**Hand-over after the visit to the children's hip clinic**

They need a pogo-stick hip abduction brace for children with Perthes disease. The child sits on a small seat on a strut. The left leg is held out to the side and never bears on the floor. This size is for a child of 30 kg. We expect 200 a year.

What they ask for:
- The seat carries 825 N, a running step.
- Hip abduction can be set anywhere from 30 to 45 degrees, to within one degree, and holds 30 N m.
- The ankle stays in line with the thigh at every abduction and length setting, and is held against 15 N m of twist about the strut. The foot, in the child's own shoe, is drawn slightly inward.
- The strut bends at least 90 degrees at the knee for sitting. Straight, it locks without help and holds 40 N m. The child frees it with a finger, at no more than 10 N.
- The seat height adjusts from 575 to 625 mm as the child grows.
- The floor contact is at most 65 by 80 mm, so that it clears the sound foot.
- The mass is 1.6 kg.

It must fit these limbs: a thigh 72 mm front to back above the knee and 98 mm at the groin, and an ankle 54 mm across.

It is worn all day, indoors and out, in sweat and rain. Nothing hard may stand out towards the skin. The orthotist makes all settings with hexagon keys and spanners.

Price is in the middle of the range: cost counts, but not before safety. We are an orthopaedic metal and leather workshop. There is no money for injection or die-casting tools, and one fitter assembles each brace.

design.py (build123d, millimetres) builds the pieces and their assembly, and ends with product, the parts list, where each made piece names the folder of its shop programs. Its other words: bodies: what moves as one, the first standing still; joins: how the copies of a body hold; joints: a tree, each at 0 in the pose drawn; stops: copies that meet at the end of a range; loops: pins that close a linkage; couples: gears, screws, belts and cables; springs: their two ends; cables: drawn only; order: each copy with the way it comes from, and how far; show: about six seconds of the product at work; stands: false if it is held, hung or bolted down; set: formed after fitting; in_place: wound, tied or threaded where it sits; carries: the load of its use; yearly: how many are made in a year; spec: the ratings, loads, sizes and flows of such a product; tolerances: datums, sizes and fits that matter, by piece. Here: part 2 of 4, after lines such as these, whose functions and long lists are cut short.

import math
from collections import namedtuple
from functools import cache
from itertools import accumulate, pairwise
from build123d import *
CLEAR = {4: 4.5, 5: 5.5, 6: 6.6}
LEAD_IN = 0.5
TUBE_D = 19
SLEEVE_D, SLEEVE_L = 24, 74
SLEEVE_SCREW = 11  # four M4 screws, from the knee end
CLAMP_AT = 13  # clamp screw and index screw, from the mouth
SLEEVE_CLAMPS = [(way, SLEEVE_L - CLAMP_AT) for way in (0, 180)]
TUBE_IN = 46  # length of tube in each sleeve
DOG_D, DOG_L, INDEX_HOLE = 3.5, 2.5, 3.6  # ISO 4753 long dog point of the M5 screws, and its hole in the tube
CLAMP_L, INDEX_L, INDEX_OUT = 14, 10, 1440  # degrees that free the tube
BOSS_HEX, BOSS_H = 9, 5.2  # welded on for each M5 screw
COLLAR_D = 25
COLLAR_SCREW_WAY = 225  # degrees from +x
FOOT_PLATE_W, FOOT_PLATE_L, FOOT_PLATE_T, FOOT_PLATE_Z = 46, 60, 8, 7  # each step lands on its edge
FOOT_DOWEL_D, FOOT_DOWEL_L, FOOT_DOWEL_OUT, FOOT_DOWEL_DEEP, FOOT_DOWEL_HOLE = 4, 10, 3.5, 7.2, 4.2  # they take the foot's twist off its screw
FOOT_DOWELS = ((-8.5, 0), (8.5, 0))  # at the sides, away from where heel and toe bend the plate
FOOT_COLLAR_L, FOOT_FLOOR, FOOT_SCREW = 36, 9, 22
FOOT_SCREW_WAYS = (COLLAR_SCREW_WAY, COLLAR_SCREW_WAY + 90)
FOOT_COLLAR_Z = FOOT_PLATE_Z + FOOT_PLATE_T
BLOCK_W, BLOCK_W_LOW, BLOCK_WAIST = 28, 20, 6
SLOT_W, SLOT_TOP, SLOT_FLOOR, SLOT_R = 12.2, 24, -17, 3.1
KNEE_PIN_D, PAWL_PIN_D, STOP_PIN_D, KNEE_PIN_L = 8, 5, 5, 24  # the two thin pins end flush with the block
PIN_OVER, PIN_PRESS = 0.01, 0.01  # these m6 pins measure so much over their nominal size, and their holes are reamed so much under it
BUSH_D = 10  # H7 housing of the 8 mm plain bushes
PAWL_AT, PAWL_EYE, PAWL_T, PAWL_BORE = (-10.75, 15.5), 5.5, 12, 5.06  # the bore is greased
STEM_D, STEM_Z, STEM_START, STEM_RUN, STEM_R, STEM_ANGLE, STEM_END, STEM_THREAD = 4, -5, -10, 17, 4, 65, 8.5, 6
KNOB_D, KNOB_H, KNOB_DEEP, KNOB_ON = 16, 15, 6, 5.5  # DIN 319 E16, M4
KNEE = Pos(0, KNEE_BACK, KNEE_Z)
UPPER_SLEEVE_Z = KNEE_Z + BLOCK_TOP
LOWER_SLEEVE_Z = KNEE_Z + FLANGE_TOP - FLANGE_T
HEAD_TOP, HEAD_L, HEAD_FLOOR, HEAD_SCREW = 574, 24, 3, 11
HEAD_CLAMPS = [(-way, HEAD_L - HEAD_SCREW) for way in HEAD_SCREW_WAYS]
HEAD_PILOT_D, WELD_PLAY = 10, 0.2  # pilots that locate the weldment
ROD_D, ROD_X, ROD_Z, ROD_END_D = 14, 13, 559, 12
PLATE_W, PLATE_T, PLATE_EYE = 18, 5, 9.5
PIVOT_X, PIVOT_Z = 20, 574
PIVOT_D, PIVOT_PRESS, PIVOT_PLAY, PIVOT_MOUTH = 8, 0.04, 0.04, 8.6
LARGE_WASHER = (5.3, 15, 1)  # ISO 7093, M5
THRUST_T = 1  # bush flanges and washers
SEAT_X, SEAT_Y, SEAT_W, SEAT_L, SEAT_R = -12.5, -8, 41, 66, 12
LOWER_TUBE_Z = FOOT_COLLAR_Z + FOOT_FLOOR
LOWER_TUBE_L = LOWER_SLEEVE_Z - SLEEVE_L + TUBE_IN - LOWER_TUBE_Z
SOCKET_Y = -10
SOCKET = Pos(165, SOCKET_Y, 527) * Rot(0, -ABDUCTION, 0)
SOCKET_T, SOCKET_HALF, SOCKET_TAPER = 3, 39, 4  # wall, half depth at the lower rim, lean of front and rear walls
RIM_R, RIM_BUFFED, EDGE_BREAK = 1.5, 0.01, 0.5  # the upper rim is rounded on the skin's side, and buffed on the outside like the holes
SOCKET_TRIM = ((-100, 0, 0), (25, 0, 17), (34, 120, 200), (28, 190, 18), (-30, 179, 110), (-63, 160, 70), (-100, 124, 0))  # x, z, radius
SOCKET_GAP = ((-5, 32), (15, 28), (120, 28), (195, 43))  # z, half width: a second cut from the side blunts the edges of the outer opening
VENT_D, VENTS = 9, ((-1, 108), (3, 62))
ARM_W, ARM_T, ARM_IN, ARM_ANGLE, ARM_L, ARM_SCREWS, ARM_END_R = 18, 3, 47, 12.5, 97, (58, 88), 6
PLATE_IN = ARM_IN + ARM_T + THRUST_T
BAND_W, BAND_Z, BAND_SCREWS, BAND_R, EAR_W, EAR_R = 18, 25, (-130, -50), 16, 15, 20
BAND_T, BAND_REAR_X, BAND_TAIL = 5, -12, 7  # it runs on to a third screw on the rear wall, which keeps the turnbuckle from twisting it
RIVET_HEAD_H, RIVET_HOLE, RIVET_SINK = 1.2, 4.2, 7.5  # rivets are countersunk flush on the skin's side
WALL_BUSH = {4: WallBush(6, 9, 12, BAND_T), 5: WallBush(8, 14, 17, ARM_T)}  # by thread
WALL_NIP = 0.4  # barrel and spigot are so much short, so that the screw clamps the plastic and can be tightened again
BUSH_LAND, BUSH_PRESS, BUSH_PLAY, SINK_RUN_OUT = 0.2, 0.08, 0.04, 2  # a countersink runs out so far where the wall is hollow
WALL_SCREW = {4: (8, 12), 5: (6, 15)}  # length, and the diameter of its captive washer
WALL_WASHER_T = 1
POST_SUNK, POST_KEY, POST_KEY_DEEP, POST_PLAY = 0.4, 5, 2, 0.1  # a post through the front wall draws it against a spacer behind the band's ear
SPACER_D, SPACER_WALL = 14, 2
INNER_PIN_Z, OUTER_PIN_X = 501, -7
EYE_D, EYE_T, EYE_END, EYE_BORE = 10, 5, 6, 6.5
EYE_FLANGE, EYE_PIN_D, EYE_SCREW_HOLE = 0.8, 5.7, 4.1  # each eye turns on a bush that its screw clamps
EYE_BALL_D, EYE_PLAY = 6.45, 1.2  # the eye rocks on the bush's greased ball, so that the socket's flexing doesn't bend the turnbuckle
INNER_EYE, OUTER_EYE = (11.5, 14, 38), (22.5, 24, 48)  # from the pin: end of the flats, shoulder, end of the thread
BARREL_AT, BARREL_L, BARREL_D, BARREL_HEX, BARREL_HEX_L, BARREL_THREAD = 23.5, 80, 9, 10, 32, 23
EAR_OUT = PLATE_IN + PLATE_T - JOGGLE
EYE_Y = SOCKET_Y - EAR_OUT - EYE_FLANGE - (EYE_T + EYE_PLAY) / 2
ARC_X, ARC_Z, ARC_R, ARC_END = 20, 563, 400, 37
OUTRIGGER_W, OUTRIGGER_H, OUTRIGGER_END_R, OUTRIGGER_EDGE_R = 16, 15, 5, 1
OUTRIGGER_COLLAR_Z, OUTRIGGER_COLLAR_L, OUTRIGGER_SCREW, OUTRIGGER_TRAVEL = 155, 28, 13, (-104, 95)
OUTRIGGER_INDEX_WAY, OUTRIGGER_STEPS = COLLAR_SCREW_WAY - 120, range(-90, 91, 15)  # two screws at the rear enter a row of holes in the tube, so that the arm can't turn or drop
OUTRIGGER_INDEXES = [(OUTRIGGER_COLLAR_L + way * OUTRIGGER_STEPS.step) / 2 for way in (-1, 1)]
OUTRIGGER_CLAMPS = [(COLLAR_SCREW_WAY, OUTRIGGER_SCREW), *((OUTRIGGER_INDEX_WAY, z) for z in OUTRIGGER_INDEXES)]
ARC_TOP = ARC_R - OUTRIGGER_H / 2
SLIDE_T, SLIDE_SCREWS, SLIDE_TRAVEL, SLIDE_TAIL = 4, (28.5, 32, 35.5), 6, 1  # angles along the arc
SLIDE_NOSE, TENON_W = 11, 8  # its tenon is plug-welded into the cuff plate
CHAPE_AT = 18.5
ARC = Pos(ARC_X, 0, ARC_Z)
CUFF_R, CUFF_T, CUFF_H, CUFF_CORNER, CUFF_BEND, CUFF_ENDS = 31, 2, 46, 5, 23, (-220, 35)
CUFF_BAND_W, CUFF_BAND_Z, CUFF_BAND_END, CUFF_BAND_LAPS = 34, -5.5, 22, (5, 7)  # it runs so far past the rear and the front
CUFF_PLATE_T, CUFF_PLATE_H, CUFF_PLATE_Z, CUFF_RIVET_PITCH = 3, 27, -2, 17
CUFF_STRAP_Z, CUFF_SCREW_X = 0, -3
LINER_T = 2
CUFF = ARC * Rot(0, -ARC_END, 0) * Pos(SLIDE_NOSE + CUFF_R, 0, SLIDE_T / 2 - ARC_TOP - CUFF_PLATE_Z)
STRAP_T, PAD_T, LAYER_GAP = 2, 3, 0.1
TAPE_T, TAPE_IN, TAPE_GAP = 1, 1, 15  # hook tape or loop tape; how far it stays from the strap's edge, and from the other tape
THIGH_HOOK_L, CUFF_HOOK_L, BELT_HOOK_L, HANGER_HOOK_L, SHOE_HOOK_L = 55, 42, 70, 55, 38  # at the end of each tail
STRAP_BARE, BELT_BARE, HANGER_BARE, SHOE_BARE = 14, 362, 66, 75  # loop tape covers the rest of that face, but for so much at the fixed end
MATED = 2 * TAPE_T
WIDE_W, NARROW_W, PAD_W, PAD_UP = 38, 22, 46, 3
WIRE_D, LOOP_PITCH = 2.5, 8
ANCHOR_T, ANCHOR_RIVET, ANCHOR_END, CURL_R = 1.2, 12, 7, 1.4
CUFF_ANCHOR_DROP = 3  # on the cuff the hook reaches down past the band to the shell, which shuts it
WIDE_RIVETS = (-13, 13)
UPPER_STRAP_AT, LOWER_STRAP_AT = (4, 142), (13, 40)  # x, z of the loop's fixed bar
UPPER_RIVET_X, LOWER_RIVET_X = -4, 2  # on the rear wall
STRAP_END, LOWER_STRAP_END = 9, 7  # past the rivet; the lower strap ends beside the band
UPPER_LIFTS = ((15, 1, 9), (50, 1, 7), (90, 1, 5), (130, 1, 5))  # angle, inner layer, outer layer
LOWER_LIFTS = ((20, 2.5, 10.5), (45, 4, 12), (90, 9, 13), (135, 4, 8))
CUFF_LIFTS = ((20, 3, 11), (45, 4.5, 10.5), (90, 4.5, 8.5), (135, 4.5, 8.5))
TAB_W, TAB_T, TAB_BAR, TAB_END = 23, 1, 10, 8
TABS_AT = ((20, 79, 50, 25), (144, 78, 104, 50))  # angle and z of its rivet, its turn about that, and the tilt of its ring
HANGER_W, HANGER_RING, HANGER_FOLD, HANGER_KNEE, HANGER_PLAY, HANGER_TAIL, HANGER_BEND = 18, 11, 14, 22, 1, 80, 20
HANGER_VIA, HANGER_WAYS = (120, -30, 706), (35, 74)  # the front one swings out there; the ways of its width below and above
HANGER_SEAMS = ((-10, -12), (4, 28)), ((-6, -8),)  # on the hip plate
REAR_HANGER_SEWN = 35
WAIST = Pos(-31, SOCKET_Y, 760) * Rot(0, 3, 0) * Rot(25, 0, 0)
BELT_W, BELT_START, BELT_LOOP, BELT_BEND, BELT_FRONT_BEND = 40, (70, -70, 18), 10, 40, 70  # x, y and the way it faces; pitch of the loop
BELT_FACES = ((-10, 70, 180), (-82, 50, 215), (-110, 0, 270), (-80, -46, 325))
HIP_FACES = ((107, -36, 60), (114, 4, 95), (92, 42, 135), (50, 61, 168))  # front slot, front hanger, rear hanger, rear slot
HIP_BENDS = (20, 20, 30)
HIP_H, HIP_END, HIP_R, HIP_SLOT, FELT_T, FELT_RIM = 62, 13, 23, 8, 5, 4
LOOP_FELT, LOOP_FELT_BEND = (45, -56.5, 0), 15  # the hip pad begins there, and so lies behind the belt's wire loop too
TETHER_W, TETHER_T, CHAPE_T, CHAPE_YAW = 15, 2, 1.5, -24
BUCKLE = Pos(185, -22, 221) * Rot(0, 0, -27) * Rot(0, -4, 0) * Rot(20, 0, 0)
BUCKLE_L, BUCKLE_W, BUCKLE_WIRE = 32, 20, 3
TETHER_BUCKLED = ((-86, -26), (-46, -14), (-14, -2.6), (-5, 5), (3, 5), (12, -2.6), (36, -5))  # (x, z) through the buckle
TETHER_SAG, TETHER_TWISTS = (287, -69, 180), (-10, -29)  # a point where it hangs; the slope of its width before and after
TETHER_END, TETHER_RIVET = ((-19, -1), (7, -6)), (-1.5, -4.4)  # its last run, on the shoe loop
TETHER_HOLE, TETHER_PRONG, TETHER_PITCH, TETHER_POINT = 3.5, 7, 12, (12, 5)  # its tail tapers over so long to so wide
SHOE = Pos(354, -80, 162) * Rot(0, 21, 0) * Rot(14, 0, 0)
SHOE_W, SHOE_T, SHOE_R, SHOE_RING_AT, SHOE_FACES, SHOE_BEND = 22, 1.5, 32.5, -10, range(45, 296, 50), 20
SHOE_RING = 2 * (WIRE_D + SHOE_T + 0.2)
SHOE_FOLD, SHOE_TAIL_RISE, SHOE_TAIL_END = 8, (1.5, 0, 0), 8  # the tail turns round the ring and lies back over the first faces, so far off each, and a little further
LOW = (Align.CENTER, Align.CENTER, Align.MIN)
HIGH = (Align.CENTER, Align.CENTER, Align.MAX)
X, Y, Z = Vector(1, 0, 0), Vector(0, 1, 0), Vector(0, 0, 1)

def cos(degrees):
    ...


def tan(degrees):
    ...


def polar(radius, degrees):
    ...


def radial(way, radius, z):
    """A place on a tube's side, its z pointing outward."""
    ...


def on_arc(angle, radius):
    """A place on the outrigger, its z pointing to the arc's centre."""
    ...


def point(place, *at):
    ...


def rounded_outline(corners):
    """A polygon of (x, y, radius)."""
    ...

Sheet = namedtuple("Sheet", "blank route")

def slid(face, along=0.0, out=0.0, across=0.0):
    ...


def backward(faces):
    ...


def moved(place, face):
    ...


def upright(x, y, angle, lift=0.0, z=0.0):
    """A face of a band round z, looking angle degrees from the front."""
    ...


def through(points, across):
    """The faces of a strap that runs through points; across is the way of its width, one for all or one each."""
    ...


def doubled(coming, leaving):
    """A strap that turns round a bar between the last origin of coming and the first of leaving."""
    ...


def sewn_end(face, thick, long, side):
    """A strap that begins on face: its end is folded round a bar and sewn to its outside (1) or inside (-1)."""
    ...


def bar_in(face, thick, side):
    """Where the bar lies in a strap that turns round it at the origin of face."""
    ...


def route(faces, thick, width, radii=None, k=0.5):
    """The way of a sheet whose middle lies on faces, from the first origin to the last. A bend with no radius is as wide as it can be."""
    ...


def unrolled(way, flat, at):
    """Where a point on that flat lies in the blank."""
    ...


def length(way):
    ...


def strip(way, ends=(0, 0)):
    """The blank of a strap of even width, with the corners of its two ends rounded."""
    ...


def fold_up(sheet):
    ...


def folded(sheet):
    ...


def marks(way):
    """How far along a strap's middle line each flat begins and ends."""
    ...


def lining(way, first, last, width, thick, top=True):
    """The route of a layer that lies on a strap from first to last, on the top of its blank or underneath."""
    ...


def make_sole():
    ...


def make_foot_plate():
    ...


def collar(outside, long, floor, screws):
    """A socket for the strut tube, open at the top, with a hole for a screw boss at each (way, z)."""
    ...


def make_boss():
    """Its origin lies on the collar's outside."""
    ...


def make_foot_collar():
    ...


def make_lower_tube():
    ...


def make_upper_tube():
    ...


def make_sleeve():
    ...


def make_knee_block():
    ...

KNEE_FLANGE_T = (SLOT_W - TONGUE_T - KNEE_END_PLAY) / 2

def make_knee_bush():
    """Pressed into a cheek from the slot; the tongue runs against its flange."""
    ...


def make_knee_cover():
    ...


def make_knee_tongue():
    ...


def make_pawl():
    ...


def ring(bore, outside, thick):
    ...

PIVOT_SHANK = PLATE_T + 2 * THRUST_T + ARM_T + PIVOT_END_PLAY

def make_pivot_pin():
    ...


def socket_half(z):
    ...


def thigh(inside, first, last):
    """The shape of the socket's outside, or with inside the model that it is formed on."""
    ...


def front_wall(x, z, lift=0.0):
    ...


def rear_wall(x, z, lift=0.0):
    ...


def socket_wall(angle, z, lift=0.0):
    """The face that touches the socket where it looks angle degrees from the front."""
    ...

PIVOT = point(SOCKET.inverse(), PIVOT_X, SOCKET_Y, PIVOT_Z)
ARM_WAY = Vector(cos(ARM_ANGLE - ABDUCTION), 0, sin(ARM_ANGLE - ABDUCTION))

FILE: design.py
ARM_HOLES = [((PIVOT + ARM_WAY * at).X, (PIVOT + ARM_WAY * at).Z) for at in ARM_SCREWS]
ARM_SEATS = [wall(x, z) for wall in (front_wall, rear_wall) for x, z in ARM_HOLES]
BAND_SEATS = [*(socket_wall(angle, BAND_Z) for angle in BAND_SCREWS), rear_wall(BAND_REAR_X, BAND_Z)]
ANCHOR_SEATS = [*(slid(front_wall(*UPPER_STRAP_AT), -ANCHOR_RIVET, across=y) for y in WIDE_RIVETS), slid(front_wall(*LOWER_STRAP_AT), -ANCHOR_RIVET)]
STRAP_SEATS = [*(slid(rear_wall(UPPER_RIVET_X, UPPER_STRAP_AT[1]), across=y * 0.8) for y in WIDE_RIVETS), rear_wall(LOWER_RIVET_X, LOWER_STRAP_AT[1])]
TAB_SEATS = [socket_wall(angle, z) for angle, z, *_ in TABS_AT]
POST_SEAT = Plane((OUTER_PIN_X, -socket_half(BAND_Z) - POST_SUNK, BAND_Z), X, -Y)
POST_L = EAR_OUT - BAND_T - WALL_NIP + POST_SEAT.origin.Y + SOCKET_T
SPACER_L = EAR_OUT - BAND_T - socket_half(BAND_Z)
SUNK_HOLES = [  # seat, hole, countersink on the inside
    *((seat, WALL_BUSH[d].barrel, WALL_BUSH[d].rim + 2 * BUSH_LAND) for d, seats in ((5, ARM_SEATS), (4, [*BAND_SEATS, POST_SEAT])) for seat in seats),
    *((seat, RIVET_HOLE, RIVET_SINK) for seat in ANCHOR_SEATS + STRAP_SEATS + TAB_SEATS)]
VENT_SEATS = [wall(*at) for wall in (front_wall, rear_wall) for at in VENTS]


def socket_shell():
    """The shell cut off along its upper rim, and the edges of that rim on the skin's side and on the outside."""
    top, under = (Vector(x, z) for x, z, _ in SOCKET_TRIM[3:5])
    beyond, skin, outside = 2 * top - under, thigh(SOCKET_T, -4, top.Y + 7), thigh(0, -2, top.Y + 5)
    with BuildPart() as shell:
        add(outside)
        add(skin, mode=Mode.SUBTRACT)
        outline = rounded_outline(((SOCKET_TRIM[0][0], -3, 0), (beyond.X, -3, 0), (beyond.X, beyond.Y, 0), *SOCKET_TRIM[4:]))
        extrude(Pos(0, 0, -RIM_BUFFED) * (Plane.XZ * outline), amount=2 * SOCKET_HALF, both=True, mode=Mode.INTERSECT)
    upper = [edge for edge in shell.edges() if min(end.Z for end in edge.vertices()) > SOCKET_TRIM[-1][1]]
    return shell.part, *([edge for edge in upper if side.shell().distance_to(edge @ 0.5) < 0.01] for side in (skin, outside))


def make_socket():
    shell, inner, outer = socket_shell()
    with BuildPart() as socket:
        add(shell.fillet(RIM_R, inner))
        fillet([socket.edges().sort_by_distance(edge @ 0.5)[0] for edge in outer], EDGE_BREAK)
        extrude(Plane.XZ * rounded_outline(SOCKET_TRIM), amount=2 * SOCKET_HALF, both=True, mode=Mode.INTERSECT)
        with BuildSketch(Plane.YZ):
            Polygon(*[(half, z) for z, half in SOCKET_GAP], *[(-half, z) for z, half in SOCKET_GAP[::-1]], align=None)
        extrude(amount=SOCKET_HALF, mode=Mode.SUBTRACT)
        with Locations(*VENT_SEATS):
            CounterSinkHole(VENT_D / 2, VENT_D / 2 + EDGE_BREAK / 2, 2 * SOCKET_T, 90)
        for seat, d, sink in SUNK_HOLES:
            with Locations(Location(seat) * Pos(0, 0, -SOCKET_T - SINK_RUN_OUT) * Rot(180, 0, 0)):
                CounterSinkHole(d / 2, sink / 2 + SINK_RUN_OUT, 2 * SOCKET_T, 90)
            with Locations(seat):
                CounterSinkHole(d / 2, d / 2 + EDGE_BREAK / 2, SOCKET_T, 90)
    return socket.part


def flush_profile(barrel, rim, long):
    """(radius, z) from the end of a barrel to its face on the skin's side."""
    return [(barrel / 2 - 0.2, -long), (barrel / 2, 0.2 - long), (barrel / 2, (barrel - rim) / 2 - BUSH_LAND), (rim / 2, -BUSH_LAND), (rim / 2, 0)]


def wall_bush_profile(d):
    bush, shoulder = WALL_BUSH[d], SOCKET_T - WALL_NIP
    spigot, long = (bush.spigot - BUSH_PLAY) / 2, shoulder + bush.fitting
    return [(spigot - 0.2, -long), (spigot, 0.2 - long), (spigot, -shoulder), *flush_profile(bush.barrel + BUSH_PRESS, bush.rim, shoulder)]


POST_PROFILE = flush_profile(WALL_BUSH[4].barrel - POST_PLAY, WALL_BUSH[4].rim, POST_L)


def sleeve_nut(d, profile):
    with BuildPart() as body:
        with BuildSketch(Plane.XZ):
            Polygon((0, 0), (0, profile[0][1]), *profile, align=None)
        revolve(axis=Axis.Z)
        Hole(d / 2)
    return body.part


def make_arm_bush():
    return sleeve_nut(5, wall_bush_profile(5))


def make_band_bush():
    return sleeve_nut(4, wall_bush_profile(4))


def make_ear_spacer():
    """Its square end lies on the ear, its mitred end on the leaning wall."""
    with BuildPart() as spacer:
        add(ring(SPACER_D - 2 * SPACER_WALL, SPACER_D, 2 * SPACER_L))
        split(bisect_by=Plane(Pos(0, 0, SPACER_L) * Rot(SOCKET_TAPER, 0, 0)), keep=Keep.BOTTOM)
    return spacer.part


def make_ear_post():
    with BuildPart() as post:
        add(sleeve_nut(4, POST_PROFILE))
        with BuildSketch():
            RegularPolygon(POST_KEY / 2, 6, major_radius=False)
        extrude(amount=-POST_KEY_DEEP, mode=Mode.SUBTRACT)
    return post.part


@cache
def arm_sheet(side):
    """side -1 is the front arm, 1 the rear one: square to the pivot, then set over to lie on the socket's wall."""
    end = PIVOT + ARM_WAY * ARM_L
    wall = (rear_wall if side > 0 else front_wall)(end.X, end.Z, ARM_T / 2)
    along = ARM_WAY - Y * (ARM_WAY.dot(wall.z_dir) / wall.z_dir.Y)
    faces = [Plane(PIVOT + Y * side * (ARM_IN + ARM_T / 2), ARM_WAY, Y * side), Plane(wall.origin, along, wall.z_dir)]
    way = route(faces, ARM_T, ARM_W, [ARM_T], 0.38)
    with BuildSketch() as flat:
        Rectangle(ARM_L, ARM_W, align=(Align.MIN, Align.CENTER))
        fillet(flat.vertices().group_by(Axis.X)[-1], ARM_END_R)
        Circle(ARM_W / 2)
        Circle(BUSH_D / 2, mode=Mode.SUBTRACT)
        with Locations(*[unrolled(way, 1, seat.origin) for seat in ARM_SEATS if seat.z_dir.Y * side > 0]):
            Circle(WALL_BUSH[5].spigot / 2, mode=Mode.SUBTRACT)
    return Sheet(flat.sketch, way)


def make_front_arm():
    with BuildPart() as arm:
        add(fold_up(arm_sheet(-1)))
    return arm.part


def make_rear_arm():
    with BuildPart() as arm:
        add(fold_up(arm_sheet(1)))
    return arm.part


@cache
def band_sheet():
    rear, front, leg = (slid(seat, out=BAND_T / 2) for seat in BAND_SEATS)
    ear = Plane((OUTER_PIN_X, BAND_T / 2 - EAR_OUT, BAND_Z), X, -Y)
    way = route([slid(leg, -BAND_TAIL), rear, socket_wall(-90, BAND_Z, BAND_T / 2 + 0.5), front, slid(ear, EAR_W / 2)], BAND_T, BAND_W, [*[BAND_R] * 3, EAR_R])
    narrowed = [[(a + b) / 2 + (a - b) * (side * EAR_W / BAND_W / 2) for side in (1, -1)] for a, b in way.edges]
    way = way._replace(edges=[*narrowed[:2], *way.edges[2:-2], *narrowed[-2:]])
    with BuildSketch() as flat:
        add(strip(way, [EAR_W / 2 - 1] * 2))
        with Locations(unrolled(way, 0, leg.origin), unrolled(way, 1, rear.origin), unrolled(way, 3, front.origin)):
            Circle(WALL_BUSH[4].spigot / 2, mode=Mode.SUBTRACT)
        with Locations(unrolled(way, 4, ear.origin)):
            Circle(4 / 2, mode=Mode.SUBTRACT)
    return Sheet(flat.sketch, way)


def make_socket_band():
    with BuildPart() as band:
        add(fold_up(band_sheet()))
    return band.part


# ==== Turnbuckle
INNER_PIN = Vector(ROD_X, EYE_Y, INNER_PIN_Z)
OUTER_PIN = point(SOCKET, OUTER_PIN_X, EYE_Y - SOCKET_Y, BAND_Z)
TURNBUCKLE_WAY = (OUTER_PIN - INNER_PIN).normalized()
TURNBUCKLE = Location(Plane(INNER_PIN, Y, TURNBUCKLE_WAY))
TURNBUCKLE_L = (OUTER_PIN - INNER_PIN).length


def eye_profile(sizes):
    """(radius, z) from the ball end to the thread's tip."""
    _, shoulder, tip = sizes
    return [(EYE_D / 2, EYE_D / 2 - EYE_END), (EYE_D / 2, shoulder - LEAD_IN), (EYE_D / 2 - LEAD_IN, shoulder), (2.3, shoulder), (2.3, shoulder + 2), (3, shoulder + 2), (3, tip - 0.7), (2.3, tip)]


def eye(sizes):
    profile = eye_profile(sizes)
    with BuildPart() as part:
        with BuildSketch(Plane.XZ):
            with BuildLine():
                Polyline(*profile, (0, sizes[2]), (0, -EYE_END))
                TangentArc((0, -EYE_END), profile[0], tangent=(1, 0))
            make_face()
        revolve(axis=Axis.Z)
        with Locations(*[(way * (EYE_T + EYE_D) / 2, 0, sizes[0]) for way in (-1, 1)]):
            Box(EYE_D, 2 * EYE_D, sizes[0] + EYE_D, align=HIGH, mode=Mode.SUBTRACT)
        Cylinder(EYE_BORE / 2, EYE_D, rotation=(0, 90, 0), mode=Mode.SUBTRACT)
    return part.part


def make_inner_eye():
    return eye(INNER_EYE)


def make_outer_eye():
    with BuildPart() as part:
        add(eye(OUTER_EYE))
        with Locations((EYE_T / 2, 0, OUTER_EYE[1])):  # its rear flat runs on through the shoulder, to clear the band as the eye rocks
            Box(EYE_D, EYE_D, EYE_D, align=(Align.MIN, Align.CENTER, Align.MAX), mode=Mode.SUBTRACT)
    return part.part


EYE_BUSH_L = EYE_FLANGE + EYE_T + EYE_PLAY
EYE_BALL_Z = (EYE_FLANGE + EYE_BUSH_L) / 2


def make_eye_bush():
    with BuildPart() as bush:
        Cylinder(EYE_D / 2, EYE_FLANGE, align=LOW)
        Cylinder(EYE_PIN_D / 2, EYE_BUSH_L, align=LOW)
        chamfer(bush.edges().sort_by(Axis.Z)[-1], 0.2)
        with Locations((0, 0, EYE_BALL_Z)):
            Sphere(EYE_BALL_D / 2)
        Hole(EYE_SCREW_HOLE / 2)
    return bush.part


def make_barrel():
    corner = BARREL_HEX / 2 / cos(30)
    with BuildPart() as barrel:
        with BuildSketch():
            RegularPolygon(corner, 6)
        extrude(amount=BARREL_HEX_L / 2, both=True)
        Cylinder(BARREL_D / 2, BARREL_L)
        chamfer(barrel.edges().group_by(Axis.Z)[0] + barrel.edges().group_by(Axis.Z)[-1], 0.3)
        Cylinder(5 / 2, BARREL_L, mode=Mode.SUBTRACT)
        with Locations(*[Rot(turn, 0, 0) * Pos(0, 0, BARREL_L / 2) for turn in (0, 180)]):
            Hole(6 / 2, BARREL_THREAD)
    return barrel.part


# ==== Outrigger and ankle cuff
def make_outrigger_collar():
    return collar(COLLAR_D, OUTRIGGER_COLLAR_L, 0, OUTRIGGER_CLAMPS)


OUTRIGGER_ROOT = math.sqrt(COLLAR_D**2 - OUTRIGGER_W**2) / 2 + 0.4  # leaves a land at each horn of the saddle


def make_outrigger():
    """Its origin is the centre of its arc."""
    with BuildPart() as arm:
        with BuildSketch(Plane.YZ):
            with Locations((0, -ARC_R)):
                RectangleRounded(OUTRIGGER_W, OUTRIGGER_H, OUTRIGGER_EDGE_R)
        section = arm.pending_faces[0]
        revolve(axis=Axis((0, 0, 0), -Y), revolution_arc=ARC_END)
        extrude(section, amount=ARC_X - OUTRIGGER_ROOT, dir=-X)
        with BuildSketch(Plane(on_arc(ARC_END, ARC_TOP + OUTRIGGER_H) * Rot(90, 0, 0))):
            with Locations((-OUTRIGGER_END_R, OUTRIGGER_END_R)):
                Rectangle(2 * OUTRIGGER_END_R, 2 * OUTRIGGER_END_R, align=(Align.MIN, Align.MAX))
                Circle(OUTRIGGER_END_R, mode=Mode.SUBTRACT)
        extrude(amount=OUTRIGGER_W, both=True, mode=Mode.SUBTRACT)
        with Locations((-ARC_X, 0, -ARC_R)):
            Cylinder(COLLAR_D / 2, 2 * OUTRIGGER_H, mode=Mode.SUBTRACT)
        with Locations(*[on_arc(angle, ARC_R) for angle in (*SLIDE_SCREWS, CHAPE_AT)]):
            Cylinder(4 / 2, 2 * OUTRIGGER_H, mode=Mode.SUBTRACT)
    return arm.part


SLIDE_SLOT = (SLIDE_SCREWS[0] - SLIDE_TRAVEL, SLIDE_SCREWS[-1])
SLIDE_SLOT_W = CLEAR[4]
CUFF_RIVET_SEATS = [upright(-CUFF_R, 0, -90, z=CUFF_PLATE_Z + way * CUFF_RIVET_PITCH / 2) for way in (1, -1)]
CUFF_PLATE = CUFF * Location(upright(-CUFF_R, 0, -90, z=CUFF_PLATE_Z))


def slide_outline(way):
    """The slide without its slot."""
    with BuildSketch() as flat:
        add(strip(way))
        with Locations(*[(0, side * (TENON_W + OUTRIGGER_W - WELD_PLAY) / 2) for side in (-1, 1)]):
            Rectangle(2 * CUFF_PLATE_T, OUTRIGGER_W, mode=Mode.SUBTRACT)
    return flat.sketch


@cache
def slide_sheet():
    """From its tenon to its tail. Its origin is the centre of the arc."""
    nose, tail = (moved(on_arc(angle, ARC_TOP - SLIDE_T / 2), Plane((0, 0, 0), -X, Z)) for angle in (ARC_END, SLIDE_SLOT[0] - SLIDE_TAIL))
    way = route([slid(nose, -SLIDE_NOSE), slid(tail, 1)], SLIDE_T, OUTRIGGER_W, [ARC_TOP - SLIDE_T])
    arc = way.folds[0]
    first, last = (arc.line.position.X + math.radians(ARC_END - angle) * (arc.radius + way.k * SLIDE_T) for angle in SLIDE_SLOT[::-1])
    with BuildSketch() as flat:
        add(slide_outline(way))
        with Locations(((first + last) / 2, 0)):
            SlotCenterToCenter(last - first, SLIDE_SLOT_W, mode=Mode.SUBTRACT)
    return Sheet(flat.sketch, way)


def make_cuff_slide():
    way = slide_sheet().route
    with BuildPart() as slide:
        add(fold_up(Sheet(slide_outline(way), way)))
        with BuildSketch(Plane(on_arc(SLIDE_SLOT[0], ARC_TOP) * Rot(0, 90, 0))):
            Rectangle(4 * SLIDE_T, SLIDE_SLOT_W)
        revolve(axis=Axis((0, 0, 0), -Y), revolution_arc=SLIDE_SLOT[1] - SLIDE_SLOT[0], mode=Mode.SUBTRACT)
        with Locations(*[on_arc(angle, ARC_TOP) for angle in SLIDE_SLOT]):
            Cylinder(SLIDE_SLOT_W / 2, 4 * SLIDE_T, mode=Mode.SUBTRACT)
    return slide.part


def cuff_plate_blank():
    with BuildSketch() as flat:
        RectangleRounded(OUTRIGGER_W, CUFF_PLATE_H, 4)
        Rectangle(TENON_W, SLIDE_T + WELD_PLAY, mode=Mode.SUBTRACT)
        with GridLocations(0, CUFF_RIVET_PITCH, 1, 2):
            Circle(RIVET_HOLE / 2, mode=Mode.SUBTRACT)
    return flat.sketch


def make_cuff_plate():
    with BuildPart() as plate:
        extrude(cuff_plate_blank(), amount=CUFF_PLATE_T)
    return plate.part


def cuff_wall(angle, z, lift=0.0):
    return upright(0, 0, angle, CUFF_R + lift, z)


CUFF_SCREW_SEAT = slid(cuff_wall(0, CUFF_STRAP_Z), CUFF_SCREW_X)
CUFF_STRAP_SEAT = slid(cuff_wall(180, CUFF_STRAP_Z), -CUFF_SCREW_X)


def cuff_holes(way, rear, front):
    """The holes that shell and band share, in their rear and front flats."""
    with BuildSketch() as holes:
        with Locations(unrolled(way, rear, CUFF_STRAP_SEAT.origin)):
            Circle(RIVET_HOLE / 2)
        with Locations(unrolled(way, front, CUFF_SCREW_SEAT.origin)):
            Circle(CLEAR[4] / 2)
    return holes.sketch


@cache
def cuff_sheet():
    faces = [cuff_wall(angle, 0, -CUFF_T / 2) for angle in (CUFF_ENDS[0], -180, -90, 0, CUFF_ENDS[1])]
    way = route([slid(faces[0], -2), *faces[1:-1], slid(faces[-1], 2)], CUFF_T, CUFF_H, [CUFF_BEND] * 4)
    with BuildSketch() as flat:
        add(strip(way, (CUFF_CORNER, CUFF_CORNER)))
        add(cuff_holes(way, 1, 3), mode=Mode.SUBTRACT)
        with Locations(*[unrolled(way, 2, seat.origin) for seat in CUFF_RIVET_SEATS]):
            Circle(RIVET_HOLE / 2, mode=Mode.SUBTRACT)
    return Sheet(flat.sketch, way)


def make_cuff():
    with BuildPart() as cuff:
        add(fold_up(cuff_sheet()))
    return cuff.part


def cuff_liner_sheet():
    """Stitched through the shell at its ends; it covers the heads of the rivets and the screw."""
    shell = cuff_sheet().route
    way = lining(shell, 0, length(shell), CUFF_H, LINER_T, top=False)
    return Sheet(strip(way, (CUFF_CORNER, CUFF_CORNER)), way)


def make_cuff_liner():
    return folded(cuff_liner_sheet())


@cache
def cuff_band_sheet():
    """Covers the cuff plate and its rivets, and lets the slide out through a slot."""
    rear, inner, front = (cuff_wall(angle, CUFF_BAND_Z, STRAP_T / 2 + lift) for angle, lift in ((-180, 0), (-90, CUFF_PLATE_T + RIVET_HEAD_H), (0, 0)))
    way = route([slid(rear, -CUFF_BAND_LAPS[0]), inner, slid(front, CUFF_BAND_LAPS[1])], STRAP_T, CUFF_BAND_W, [CUFF_BEND - 2] * 2)
    with BuildSketch() as flat:
        first, last, top = way.edges[2][0].X, way.edges[3][0].X, CUFF_BAND_W / 2
        Polygon((0, top), (0, top - CUFF_BAND_END), (first, -top), (last, -top), (length(way), top - CUFF_BAND_END), (length(way), top), align=None)
        fillet(flat.vertices().group_by(Axis.X)[0] + flat.vertices().group_by(Axis.X)[-1], 3)
        add(cuff_holes(way, 0, 2), mode=Mode.SUBTRACT)
        with Locations(unrolled(way, 1, (-CUFF_R, 0, CUFF_PLATE_Z))):
            RectangleRounded(OUTRIGGER_W + 1, SLIDE_T + 2, 1, mode=Mode.SUBTRACT)
    return Sheet(flat.sketch, way)


def make_cuff_band():
    with BuildPart() as band:
        add(fold_up(cuff_band_sheet()))
    return band.part


# ==== Closures: an anchor plate holds a wire loop; the strap passes through it, and the hook tape on its tail grips anywhere on its loop tape
@cache
def anchor_sheet(width, drop=0):
    """Its origin lies on the shell under the loop's bar."""
    middle = CURL_R + ANCHOR_T / 2
    peak = WIRE_D / 2 + middle / tan(22.5)
    points = [(-ANCHOR_RIVET, 0, ANCHOR_T / 2), (middle - peak + ANCHOR_T / 2, 0, ANCHOR_T / 2), (middle, 0, peak), (middle, 0, -drop)]
    way = route(through(points, Y), ANCHOR_T, width - 2, [CURL_R] * 2, 0.43)
    with BuildSketch() as flat:
        if width == WIDE_W:
            with Locations((-ANCHOR_END, 0)):
                Rectangle(length(way) + ANCHOR_END, width - 1, align=(Align.MIN, Align.CENTER))
            fillet(flat.vertices().group_by(Axis.X)[0], ANCHOR_END - 2)
        else:
            add(strip(way))
            with Locations((0, 0)):
                Rectangle(2 * (way.folds[0].line.position.X - 1), width, mode=Mode.SUBTRACT)
            neck = Vector(way.folds[0].line.position.X - 1, width / 2 - 1)
            side = math.degrees(math.atan2(neck.Y, neck.X) + math.acos((ANCHOR_END + 1) / neck.length))
            Polygon((neck.X, -neck.Y), neck, polar(ANCHOR_END + 1, side), polar(ANCHOR_END + 1, -side), align=None)
            Circle(ANCHOR_END + 1)
        with Locations(*[(0, y) for y in (WIDE_RIVETS if width == WIDE_W else (0,))]):
            Circle(RIVET_HOLE / 2, mode=Mode.SUBTRACT)
    return Sheet(flat.sketch, way)


def make_wide_anchor():
    with BuildPart() as anchor:
        add(fold_up(anchor_sheet(WIDE_W)))
    return anchor.part


def make_narrow_anchor():
    with BuildPart() as anchor:
        add(fold_up(anchor_sheet(NARROW_W)))
    return anchor.part


def make_cuff_anchor():
    with BuildPart() as anchor:
        add(fold_up(anchor_sheet(NARROW_W, CUFF_ANCHOR_DROP)))
    return anchor.part


Closure = namedtuple("Closure", "anchor loop inner outer seats width")
Tapes = namedtuple("Tapes", "hook loop")


def closure(anchor, wall, z, lifts, end, seats, width, past=STRAP_END):
    inner, outer = ([wall(row[0], z, row[layer]) for row in lifts] for layer in (1, 2))
    fixed = slid(anchor, out=WIRE_D / 2)
    middle = slid(inner[0], out=(lifts[0][2] - lifts[0][1]) / 2)
    at = middle.to_local_coords(fixed.origin)
    bar = at.X + math.sqrt(LOOP_PITCH**2 - at.Z**2)
    reach = middle.from_local_coords((bar, at.Y, 0)) - fixed.origin
    inner[0], outer[0] = (slid(face, bar - (WIRE_D + STRAP_T) / 2 - TAPE_T, across=at.Y) for face in (inner[0], outer[0]))
    outer[-1] = slid(outer[-1], 6)
    loop = Plane(fixed.origin, fixed.y_dir, fixed.y_dir.cross(reach))
    return Closure(Location(anchor), Location(loop), [*inner, slid(end, past)], outer, seats, width)


UPPER = closure(front_wall(*UPPER_STRAP_AT), socket_wall, UPPER_STRAP_AT[1], UPPER_LIFTS, rear_wall(UPPER_RIVET_X, UPPER_STRAP_AT[1], STRAP_T / 2), STRAP_SEATS[:2], WIDE_W)
LOWER = closure(front_wall(*LOWER_STRAP_AT), socket_wall, LOWER_STRAP_AT[1], LOWER_LIFTS, slid(STRAP_SEATS[2], out=STRAP_T / 2), STRAP_SEATS[2:], NARROW_W, LOWER_STRAP_END)
ANKLE = closure(slid(CUFF_SCREW_SEAT, ANCHOR_RIVET, STRAP_T), cuff_wall, CUFF_STRAP_Z, CUFF_LIFTS, slid(CUFF_STRAP_SEAT, out=1.5 * STRAP_T), [CUFF_STRAP_SEAT], NARROW_W)


def strap_sheet(strap):
    faces = doubled(backward(strap.outer), strap.inner)
    under = [fold.radius for fold in route(faces, STRAP_T, strap.width).folds]
    way = route(faces, STRAP_T, strap.width, [under[-2] + STRAP_T + MATED, under[-3], *[None] * (len(faces) - 3)])
    with BuildSketch() as flat:
        add(strip(way, (2, 2)))
        with Locations(*[unrolled(way, -1, seat.origin) for seat in strap.seats]):
            Circle(RIVET_HOLE / 2, mode=Mode.SUBTRACT)
    return Sheet(flat.sketch, way)


def tapes(sheet, width, hook, bare):
    """The hook tape and the loop tape of a strap whose blank begins at its tail."""
    spans = (TAPE_IN, TAPE_IN + hook), (TAPE_IN + hook + TAPE_GAP, marks(sheet.route)[-1] - bare)
    return Tapes(*(tape(sheet, width, *span) for span in spans))


def tape(sheet, width, first, last):
    way = lining(sheet.route, first, last, width - 2 * TAPE_IN, TAPE_T)
    return Sheet(strip(way), way)


def strap_tapes(strap):
    return tapes(strap_sheet(strap), strap.width, CUFF_HOOK_L if strap is ANKLE else THIGH_HOOK_L, STRAP_BARE)


def pad_sheet(strap):
    faces = [slid(face, out=-(STRAP_T + PAD_T) / 2, across=PAD_UP) for face in strap.inner[1:4]]
    radii = [max(fold.radius - PAD_T, PAD_T) for fold in route(strap.inner, STRAP_T, strap.width).folds[1:3]]
    way = route([slid(faces[0], -2), faces[1], slid(faces[2], 2)], PAD_T, PAD_W, radii)
    return Sheet(strip(way, (8, 8)), way)


def make_upper_strap():
    return folded(strap_sheet(UPPER))


def make_lower_strap():
    return folded(strap_sheet(LOWER))


def make_cuff_strap():
    return folded(strap_sheet(ANKLE))


def make_upper_tape():
    return folded(strap_tapes(UPPER).loop)


def make_upper_hook_tape():
    return folded(strap_tapes(UPPER).hook)


def make_lower_tape():
    return folded(strap_tapes(LOWER).loop)


def make_lower_hook_tape():
    return folded(strap_tapes(LOWER).hook)


def make_cuff_tape():
    return folded(strap_tapes(ANKLE).loop)


def make_cuff_hook_tape():
    return folded(strap_tapes(ANKLE).hook)


def make_thigh_pad():
    return folded(pad_sheet(LOWER))


def make_cuff_pad():
    return folded(pad_sheet(ANKLE))


# ==== Waist belt, hip plate and hangers
def hip_faces(lift, end):
    front, *sides, rear = (upright(*face, lift) for face in HIP_FACES)
    return [slid(front, -end), *sides, slid(rear, end)]


def hip_sheet(thick, lift, rim, *ahead):
    """ahead: faces that it runs along before it reaches the hip."""
    bends = [LOOP_FELT_BEND] * len(ahead) + [radius + lift - thick / 2 for radius in HIP_BENDS]
    way = route([*ahead, *hip_faces(lift, HIP_END + rim)], thick, HIP_H + 2 * rim, bends)
    return Sheet(strip(way, (HIP_R + rim, HIP_R + rim)), way)


def hip_plate_sheet():
    blank, way = hip_sheet(STRAP_T, 1.5 * STRAP_T, 0)
    with BuildSketch() as flat:
        add(blank)
        with Locations((HIP_END, 0), (length(way) - HIP_END, 0)):
            RectangleRounded(HIP_SLOT, BELT_W + 2, 1, mode=Mode.SUBTRACT)
    return Sheet(flat.sketch, way)


def hip_pad_sheet():
    return hip_sheet(FELT_T, -FELT_T / 2, FELT_RIM, upright(*LOOP_FELT))


def make_hip_plate():
    return folded(hip_plate_sheet())


def make_hip_pad():
    return folded(hip_pad_sheet())

BELT_BAR = bar_in(upright(*BELT_START), STRAP_T, -1)
BELT_TURN = upright(BELT_BAR.X - BELT_LOOP + (WIRE_D + STRAP_T) / 2 + TAPE_T + 0.1, BELT_BAR.Y, 0, 2 * STRAP_T)


@cache
def belt_sheet():
    """Sewn to its loop at the front, through both slots of the hip plate, round the waist, and back through the loop."""
    front, *sides, rear = hip_faces(STRAP_T / 2, 0)
    into, out_of = (moved(Location(slid(face, out=STRAP_T)), Plane(Rot(0, way * 45, 0))) for face, way in ((front, 1), (rear, -1)))
    waist = [*(upright(*face) for face in BELT_FACES), slid(BELT_TURN, out=-4 * STRAP_T)]
    tail = [*(slid(face, out=STRAP_T + MATED) for face in waist[2:4]), BELT_TURN]
    start = [*sewn_end(upright(*BELT_START), STRAP_T, 21, -1), slid(front, -HIP_END, 2 * STRAP_T)]
    faces = [*start, into, front, *sides, rear, out_of, slid(rear, HIP_END, 2 * STRAP_T), *doubled(waist, backward(tail))]
    radii = [None] * (len(faces) - 1)
    radii[len(start) - 2], radii[len(start) + 1 : len(start) + 4] = 10, HIP_BENDS
    radii[-6:-4] = BELT_BEND, BELT_FRONT_BEND
    radii[-2:] = BELT_FRONT_BEND, BELT_BEND + STRAP_T + MATED
    way = route(faces, STRAP_T, BELT_W, radii)
    return Sheet(strip(way, (0, 3)), way)


def belt_tapes():
    end = marks(belt_sheet().route)[-1] - TAPE_IN
    return Tapes(tape(belt_sheet(), BELT_W, end - BELT_HOOK_L, end), tape(belt_sheet(), BELT_W, BELT_BARE, end - BELT_HOOK_L - TAPE_GAP))


def make_belt_tape():
    return folded(belt_tapes().loop)


def make_belt_hook_tape():
    return folded(belt_tapes().hook)


def make_belt():
    return folded(belt_sheet())


def tab_sheet():
    """Folded round its ring and riveted through both layers; the origin is on the shell, at the rivet."""
    low, high, fold = TAB_T / 2, 1.5 * TAB_T + LAYER_GAP, TAB_BAR + (WIRE_D + TAB_T) / 2
    points = [(-TAB_END, 0, low), (fold, 0, low), (fold, 0, low + 4 * TAB_T), (fold - 3.5, 0, low + 4 * TAB_T), (5.5, 0, high), (-TAB_END, 0, high)]
    way = route(through(points, Y), TAB_T, TAB_W)
    with BuildSketch() as flat:
        add(strip(way, (TAB_W / 2 - 0.5, TAB_W / 2 - 0.5)))
        with Locations(unrolled(way, 0, (0, 0, 0)), unrolled(way, -1, (0, 0, 0))):
            Circle(RIVET_HOLE / 2, mode=Mode.SUBTRACT)
    return Sheet(flat.sketch, way)


def make_hanger_tab():
    return folded(tab_sheet())


TABS = [SOCKET * Location(seat) * Rot(0, 0, at[2]) for seat, at in zip(TAB_SEATS, TABS_AT)]
RINGS = [tab * Pos(TAB_BAR, 0, 2.5 * TAB_T) * Rot(0, -at[3], 0) * Rot(0, 0, -90) for tab, at in zip(TABS, TABS_AT)]
HANGER_BARS = [point(ring, 0, HANGER_RING, 0) for ring in RINGS]
HANGER_FACES = [moved(WAIST, upright(*face, 2.5 * STRAP_T)) for face in HIP_FACES[1:3]]


def hanger_sheet(bar, faces, radius=None):
    """Comes down along faces from the hip plate, and goes through its ring and back up onto its loop tape."""
    at = faces[0].to_local_coords(bar)
    bottom, apart = at.X - (WIRE_D + STRAP_T) / 2 - TAPE_T - HANGER_PLAY, STRAP_T + MATED
    inner = [(bottom, at.Z - HANGER_FOLD / 2), (bottom + HANGER_KNEE, 0)]
    outer = [(bottom + HANGER_TAIL, apart), (bottom + 1.5 * HANGER_KNEE, apart), (bottom, at.Z + HANGER_FOLD / 2)]
    inner, outer = (through([faces[0].from_local_coords((x, 0, z)) for x, z in layer], faces[0].y_dir) for layer in (inner, outer))
    way = route(doubled(outer, [inner[0], *faces]), STRAP_T, HANGER_W, [HANGER_BEND, None, None, HANGER_BEND, *[radius] * (len(faces) - 1)])
    return Sheet(strip(way, (3, 3)), way)


def front_hanger_sheet():
    points = [HANGER_BARS[0], HANGER_VIA, *(HANGER_FACES[0].from_local_coords(at) for at in HANGER_SEAMS[0])]
    return hanger_sheet(HANGER_BARS[0], through(points, [*(-polar(1, way) for way in HANGER_WAYS), -HANGER_FACES[0].x_dir]))


def rear_hanger_sheet():
    face, bar = HANGER_FACES[1], HANGER_BARS[1]
    top = face.from_local_coords(HANGER_SEAMS[1][0])
    down = (bar.project_to_plane(face) - top).normalized()
    return hanger_sheet(bar, through([bar, top + down * REAR_HANGER_SEWN, top], down.cross(face.z_dir)), HANGER_BEND)


def make_front_hanger():
    return folded(front_hanger_sheet())


def make_rear_hanger():
    return folded(rear_hanger_sheet())


def hanger_tapes(sheet):
    return tapes(sheet, HANGER_W, HANGER_HOOK_L, HANGER_BARE)


def make_front_hanger_tape():
    return folded(hanger_tapes(front_hanger_sheet()).loop)


def make_front_hanger_hook_tape():
    return folded(hanger_tapes(front_hanger_sheet()).hook)


def make_rear_hanger_tape():
    return folded(hanger_tapes(rear_hanger_sheet()).loop)


def make_rear_hanger_hook_tape():
    return folded(hanger_tapes(rear_hanger_sheet()).hook)


# ==== Tether and shoe loop
CHAPE_SEAT = ARC * on_arc(CHAPE_AT, ARC_TOP) * Rot(0, 0, CHAPE_YAW)


def chape_sheet():
    """Screwed to the outrigger, and folded round the buckle's middle bar on both sides of its prong."""
    start, rise = (point(CHAPE_SEAT, x, 0, CHAPE_T / 2 + 0.1) for x in (-10, 10))
    bar = Plane(BUCKLE.position, BUCKLE.position - rise, (BUCKLE.position - rise).cross(Plane(BUCKLE).y_dir))
    fold = (BUCKLE_WIRE + CHAPE_T) / 2
    turn = slid(bar, fold + 1.2, 2 * CHAPE_T)
    upper = through([start, rise, turn.origin], [Plane(CHAPE_SEAT).y_dir, bar.y_dir])
    way = route([upper[0], *backward(sewn_end(*backward(upper[1:]), CHAPE_T, 13, 1))], CHAPE_T, TETHER_W, [20, None, None, None, None])
    with BuildSketch() as flat:
        add(strip(way, (TETHER_W / 2 - 1.5, 0)))
        with Locations(unrolled(way, 0, CHAPE_SEAT.position)):
            Circle(CLEAR[4] / 2, mode=Mode.SUBTRACT)
        with Locations(way.folds[2].line * Pos(0.4 - CHAPE_T, 0)):
            Rectangle(6, TETHER_HOLE, align=(Align.MIN, Align.CENTER), mode=Mode.SUBTRACT)  # for the prong
    return Sheet(flat.sketch, way)


def make_chape():
    return folded(chape_sheet())


def shoe_face(angle, lift=0.0):
    return upright(0, 0, angle, SHOE_R + lift)


SHOE_ENDS = [slid(shoe_face(SHOE_RING_AT, -3), way * SHOE_RING / 4) for way in (1, -1)]


TETHER_SEAM = shoe_face(SHOE_FACES[-1], (SHOE_T + TETHER_T) / 2)
TETHER_SEAT = slid(TETHER_SEAM, TETHER_RIVET[0], TETHER_T / 2, TETHER_RIVET[1])


@cache
def shoe_loop_sheet():
    """Sewn to its ring at one end; the other goes round the shoe, through the ring and back onto its loop tape."""
    inner, outer = (slid(SHOE_ENDS[0], -TAPE_T, 2 * SHOE_T + way * SHOE_FOLD / 2) for way in (-1, 1))
    tail = [outer, *(shoe_face(angle, SHOE_T + MATED + rise) for angle, rise in zip(SHOE_FACES, SHOE_TAIL_RISE))]
    tail[-1] = slid(tail[-1], SHOE_TAIL_END)
    end = backward(sewn_end(*backward(SHOE_ENDS[1:]), SHOE_T, 15, -1))
    faces = [*doubled(backward(tail), [inner, *map(shoe_face, SHOE_FACES)]), *end]
    radii = [None] * (len(faces) - 1)
    radii[-len(end) - 1 : 1 - len(end)] = SHOE_BEND, SHOE_BEND
    radii[0] = route(faces, SHOE_T, SHOE_W, radii).folds[2 * len(tail) - 1].radius + SHOE_T + MATED
    way = route(faces, SHOE_T, SHOE_W, radii)
    with BuildSketch() as flat:
        add(strip(way))
        with Locations(unrolled(way, -len(end) - 1, TETHER_SEAT.origin)):
            Circle(RIVET_HOLE / 2, mode=Mode.SUBTRACT)
    return Sheet(flat.sketch, way)


def make_shoe_loop():
    return folded(shoe_loop_sheet())


def shoe_tapes():
    return tapes(shoe_loop_sheet(), SHOE_W, SHOE_HOOK_L, SHOE_BARE)


def make_shoe_tape():
    return folded(shoe_tapes().loop)


def make_shoe_hook_tape():
    return folded(shoe_tapes().hook)


@cache
def tether_sheet():
    seam = moved(SHOE, TETHER_SEAM)
    points = [*(point(BUCKLE, x, 0, z) for x, z in TETHER_BUCKLED), Vector(TETHER_SAG), *(seam.from_local_coords(at) for at in TETHER_END)]
    across = [*[Plane(BUCKLE).y_dir] * (len(TETHER_BUCKLED) - 1), *(Vector(0, 1, tan(twist)) for twist in TETHER_TWISTS), (points[-1] - points[-2]).cross(seam.z_dir)]
    way = route(through(points, across), TETHER_T, TETHER_W, [None, 10, 6, 6, 4, 8, 20, 10])
    prong = unrolled(way, 4, point(BUCKLE, TETHER_PRONG, 0, 1.6))
    with BuildSketch() as flat:
        add(strip(way, (0, 5)))
        taper, tip = TETHER_POINT
        for side in (-1, 1):
            Polygon(*[(0, side * tip / 2), (taper, side * TETHER_W / 2), (0, side * TETHER_W)][::side], align=None, mode=Mode.SUBTRACT)
        fillet(flat.vertices().group_by(Axis.X)[0], 2)
        with Locations(*[prong, *(prong - X * TETHER_PITCH * step for step in (3, 4, 6, 7))]):
            Circle(TETHER_HOLE / 2, mode=Mode.SUBTRACT)
        with Locations(unrolled(way, -1, point(SHOE, TETHER_SEAT.origin))):
            Circle(RIVET_HOLE / 2, mode=Mode.SUBTRACT)
    return Sheet(flat.sketch, way)


def make_tether():
    return folded(tether_sheet())


# ==== Bought parts
def screw(d, long, head, high, socket, dome=False):
    with BuildPart() as part:
        with BuildSketch(Plane.XZ):
            with BuildLine():
                rim, crown = ((head / 2, 0.15 * high), (0.4 * d, high)) if dome else ((head / 2, 0.9 * high), (head / 2 - 0.1 * high, high))
                Polyline(crown, (0, high), (0, -long), (0.38 * d, -long), (d / 2, 0.12 * d - long), (d / 2, 0), (head / 2, 0), rim)
                RadiusArc(crown, rim, 0.6 * head)
            make_face()
        revolve(axis=Axis.Z)
        with BuildSketch(Plane.XY.offset(high)):
            RegularPolygon(socket / 2, 6, major_radius=False)
        extrude(amount=-0.55 * high, mode=Mode.SUBTRACT)
    return part.part


def dog_screw(long, head, high, socket, dome=False):
    """M5. The shoulder behind its point presses on the tube."""
    with BuildPart() as part:
        add(screw(5, long - DOG_L, head, high, socket, dome))
        Cylinder(DOG_D / 2, long, align=HIGH)
        chamfer(part.edges().sort_by(Axis.Z)[0], 0.2)
    return part.part


def wall_screw(d, socket):
    """An ISO 7380 button head with a captive washer; its origin is under the washer."""
    long, washer = WALL_SCREW[d]
    with BuildPart() as part:
        Cylinder(washer / 2, WALL_WASHER_T, align=LOW)
        chamfer(part.edges().sort_by(Axis.Z)[-1], 0.3)
        with Locations((0, 0, WALL_WASHER_T)):
            add(screw(d, long, 1.9 * d, 0.55 * d, socket, dome=True))
    return part.part


def nut(d, flats, high):
    with BuildPart() as part:
        Cylinder(flats / 2 / cos(30) + 0.01, high, align=LOW)
        chamfer(part.edges().filter_by(GeomType.CIRCLE), 0.1 * d)
        with BuildSketch():
            RegularPolygon(flats / 2, 6, major_radius=False)
            Circle(d / 2, mode=Mode.SUBTRACT)
        extrude(amount=high, mode=Mode.INTERSECT)
    return part.part


NUT_M5, NUT_M4 = (5, 8, 4.7, 6.2), (4, 7, 3.2, 5)  # ISO 10511: thread, across flats, height of the hexagon and in all
CAP_GRIP, CAP_ROOM = 0.1, {4: 3.6, 5: 2.6}  # a cap is so much tight on its nut, and has room for the screw's tip


def lock_nut(d, flats, hexagon, high):
    with BuildPart() as part:
        add(nut(d, flats, hexagon))
        with Locations((0, 0, hexagon)):
            add(ring(d, flats - 0.5, high - hexagon))
    return part.part


def nut_cap(sizes, outside):
    """Pushed onto the flats of a lock nut."""
    d, flats, _, high = sizes
    room = CAP_ROOM[d]
    with BuildPart() as part:
        with BuildSketch(Plane.XZ):
            with BuildLine():
                Polyline((0, high + room + 1), (0, 0), (outside / 2, 0), (outside / 2, high + 1))
                EllipticalCenterArc((0, high + 1), outside / 2, room, start_angle=0, arc_size=90)
            make_face()
        revolve(axis=Axis.Z)
        with BuildSketch():
            RegularPolygon((flats - CAP_GRIP) / 2, 6, major_radius=False)
        extrude(amount=high + 0.5, mode=Mode.SUBTRACT)
        Cylinder(d / 2 + 0.2, high + room, align=LOW, mode=Mode.SUBTRACT)
    return part.part


def rivet(grip, flat=0):
    """As set, with a round head outside. Its other head is countersunk, or flat and so wide."""
    head = [(0, -grip - 0.8), (flat / 2 - 0.3, -grip - 0.8), (flat / 2, -grip), (2, -grip)] if flat else [(0, -grip), (RIVET_SINK / 2, -grip), (2, RIVET_SINK / 2 - 2 - grip)]
    with BuildPart() as part:
        with BuildSketch(Plane.XZ):
            with BuildLine():
                Polyline((0, RIVET_HEAD_H), *head, (2, 0), (3.5, 0), (3.5, 0.3))
                TangentArc((0, RIVET_HEAD_H), (3.5, 0.3), tangent=(1, 0))
            make_face()
        revolve(axis=Axis.Z)
    return part.part


def dowel(d, long):
    with BuildPart() as pin:
        Cylinder(d / 2, long, align=LOW)
        chamfer(pin.edges().filter_by(GeomType.CIRCLE), 0.1 * d)
    return pin.part


def wire_loop(width, pitch, wire=WIRE_D):
    """One bar lies along x through the origin, the other at y = pitch."""
    with BuildPart() as loop:
        with BuildSketch(mode=Mode.PRIVATE) as path:
            with Locations((0, pitch / 2)):
                RectangleRounded(width + 1 + wire, pitch, 0.75 * wire)
        with BuildSketch(Plane.YZ):
            Circle(wire / 2)
        sweep(path=path.wire())
    return loop.part


def make_buckle():
    with BuildPart() as buckle:
        with Locations(Pos(BUCKLE_L / 2, 0) * Rot(0, 0, 90)):
            add(wire_loop(BUCKLE_W - 1 - BUCKLE_WIRE, BUCKLE_L, BUCKLE_WIRE))
        Cylinder(BUCKLE_WIRE / 2 - 0.1, BUCKLE_W, rotation=(90, 0, 0))
        with Locations(Pos(BUCKLE_L / 4 + 0.5, 0, 1.5) * Rot(0, 84, 0)):
            Cylinder(1, BUCKLE_L / 2 + 2)
    return buckle.part


def make_pivot_bush():
    with BuildPart() as bush:
        Cylinder(15 / 2, THRUST_T, align=LOW)
        Cylinder(BUSH_D / 2, ARM_T, align=HIGH)
        chamfer(bush.edges().sort_by(Axis.Z)[0], LEAD_IN)
        Hole(PIVOT_D / 2)
    return bush.part


def make_knob():
    with BuildPart() as knob:
        with Locations((0, 0, KNOB_H - KNOB_D / 2)):
            Sphere(KNOB_D / 2)
        split(bisect_by=Plane.XY)
        Cylinder(STEM_D / 2, KNOB_DEEP + 1, align=LOW, mode=Mode.SUBTRACT)
    return knob.part


# ==== Places
ALONG_X, TO_FRONT, TO_REAR, OVER = Rot(0, 90, 0), Rot(90, 0, 0), Rot(-90, 0, 0), Rot(180, 0, 0)
LOWER_SLEEVE, UPPER_SLEEVE = Pos(0, 0, LOWER_SLEEVE_Z) * OVER, Pos(0, 0, UPPER_SLEEVE_Z)
HEAD = Pos(0, 0, HEAD_TOP) * OVER
SEAT = Pos(SEAT_X, SEAT_Y, HEAD_TOP)
HIPS = [Pos(PIVOT_X, SOCKET_Y, PIVOT_Z) * turn for turn in (TO_FRONT, TO_REAR)]
EYES = [Pos(pin.X, SOCKET_Y - EAR_OUT, pin.Z) * TO_FRONT for pin in (INNER_PIN, OUTER_PIN)]
STEM = KNEE * Pos(0, STEM_START, STEM_Z)
CLAMPS = [  # each on its tube's axis
    *(radial(way, 0, FOOT_COLLAR_Z + FOOT_SCREW) for way in FOOT_SCREW_WAYS),
    radial(COLLAR_SCREW_WAY, 0, OUTRIGGER_COLLAR_Z + OUTRIGGER_SCREW),
    *(sleeve * radial(0, 0, SLEEVE_L - CLAMP_AT) for sleeve in (LOWER_SLEEVE, UPPER_SLEEVE)),
    *(radial(OUTRIGGER_INDEX_WAY, 0, OUTRIGGER_COLLAR_Z + z) for z in OUTRIGGER_INDEXES),
    *(HEAD * radial(way, 0, z) for way, z in HEAD_CLAMPS),
]
# Each point lies in a hole of the tube, but for the outrigger's front one, which only takes up the play
CLAMP_SCREWS = [place * Pos(0, 0, TUBE_D / 2 + CLAMP_L - DOG_L * (n != 3)) for n, place in enumerate(CLAMPS, 1)]
HEAD_BOSSES = [place * Pos(0, 0, SLEEVE_D / 2) for place in CLAMPS[7:]]
COLLAR_BOSSES = [place * Pos(0, 0, COLLAR_D / 2) for place in (*CLAMPS[:3], *CLAMPS[5:7])]
SLEEVE_BOSSES = [sleeve * radial(way, SLEEVE_D / 2, z) for sleeve in (LOWER_SLEEVE, UPPER_SLEEVE) for way, z in SLEEVE_CLAMPS]
INDEXES = [place * Pos(0, 0, BOSS_H) for place in SLEEVE_BOSSES[1::2]]
SLEEVE_SCREWS = [sleeve * radial(way, SLEEVE_D / 2, SLEEVE_SCREW) for sleeve in (LOWER_SLEEVE, UPPER_SLEEVE) for way in range(0, 360, 90)]


def outside(frame, seat, lift):
    return frame * Location(seat) * Pos(0, 0, lift)


def inside(frame, seat, depth):
    return frame * Location(seat) * Pos(0, 0, -depth) * OVER


PIVOT_WASHERS = [hip * Pos(0, 0, PLATE_IN + PLATE_T - PIVOT_SHANK) * OVER for hip in HIPS]
NUTS_M5 = [place * Pos(0, 0, LARGE_WASHER[2]) for place in PIVOT_WASHERS]
NUTS_M4 = [outside(CUFF, CUFF_SCREW_SEAT, STRAP_T + ANCHOR_T)]

if __name__ == "__main__":
    sleeve, boss, pivot_pin, pivot_bush, eye_bush = make_sleeve(), make_boss(), make_pivot_pin(), make_pivot_bush(), make_eye_bush()
    arm_bush, band_bush, hanger_tab, foot_dowel = make_arm_bush(), make_band_bush(), make_hanger_tab(), dowel(FOOT_DOWEL_D, FOOT_DOWEL_L)
    clamp_screw, index_screw = dog_screw(CLAMP_L, 8.5, 5, 4), dog_screw(INDEX_L, 9.5, 2.75, 3, dome=True)
    sleeve_screw, slide_screw, button_screw = screw(4, 8, 7, 4, 3), screw(4, 12, 7, 4, 3), screw(4, 12, 7.6, 2.2, 2.5, dome=True)
    arm_screw, band_screw, knee_bush = wall_screw(5, 3), wall_screw(4, 2.5), make_knee_bush()
    large_nut, small_nut, large_cap, small_cap = lock_nut(*NUT_M5), lock_nut(*NUT_M4), nut_cap(NUT_M5, 15), nut_cap(NUT_M4, 12)
    thrust_washer, large_washer = ring(8.4, 16, THRUST_T), ring(*LARGE_WASHER)
    narrow_loop, hanger_ring = wire_loop(NARROW_W, LOOP_PITCH), wire_loop(TAB_W - 0.8, HANGER_RING)
    anchor_rivet, strap_rivet, tab_rivet = rivet(SOCKET_T + ANCHOR_T), rivet(SOCKET_T + STRAP_T), rivet(SOCKET_T + 2 * TAB_T + LAYER_GAP)
    slide_rivet = rivet(CUFF_T + CUFF_PLATE_T, flat=9)
    assembly = Compound(children=[
        Pos(0, 0, 0) * make_sole(),  # Sole-1
        Pos(0, 0, FOOT_PLATE_Z) * make_foot_plate(),  # Foot plate-1
        Pos(0, 0, FOOT_COLLAR_Z) * make_foot_collar(),  # Foot collar-1
        *[Pos(*at, FOOT_COLLAR_Z - FOOT_DOWEL_OUT) * foot_dowel for at in FOOT_DOWELS],  # Foot dowel
        Pos(0, 0, FOOT_PLATE_Z) * OVER * screw(6, 20, 10.5, 3.3, 4, dome=True),  # Foot screw, thread lock-1
        Pos(0, 0, LOWER_TUBE_Z + LOWER_TUBE_L) * OVER * make_lower_tube(),  # Lower tube-1
        Pos(0, 0, UPPER_SLEEVE_Z + SLEEVE_L - TUBE_IN) * make_upper_tube(),  # Upper tube-1
        *[place * sleeve for place in (LOWER_SLEEVE, UPPER_SLEEVE)],  # Sleeve
        *[place * sleeve_screw for place in SLEEVE_SCREWS],  # Sleeve screw, thread lock
        *[place * index_screw for place in INDEXES],  # Index screw, thread lock
        *[place * clamp_screw for place in CLAMP_SCREWS],  # Clamp screw, thread lock
        *[place * boss for place in COLLAR_BOSSES],  # Collar boss
        *[place * boss for place in SLEEVE_BOSSES],  # Sleeve boss
        KNEE * make_knee_block(),  # Knee block-1
        KNEE * make_knee_tongue(),  # Knee tongue-1
        KNEE * make_knee_cover(),  # Knee cover-1
        KNEE * make_pawl(),  # Pawl-1
        *[KNEE * Rot(0, way * 90, 0) * Pos(0, 0, SLOT_W / 2 - KNEE_FLANGE_T) * knee_bush for way in (-1, 1)],  # Knee bush
        KNEE * Pos(-KNEE_PIN_L / 2, 0, 0) * ALONG_X * dowel(KNEE_PIN_D + PIN_OVER, KNEE_PIN_L),  # Knee pin-1
        KNEE * Pos(-BLOCK_W / 2, *PAWL_AT) * ALONG_X * dowel(PAWL_PIN_D + PIN_OVER, BLOCK_W),  # Pawl pin-1
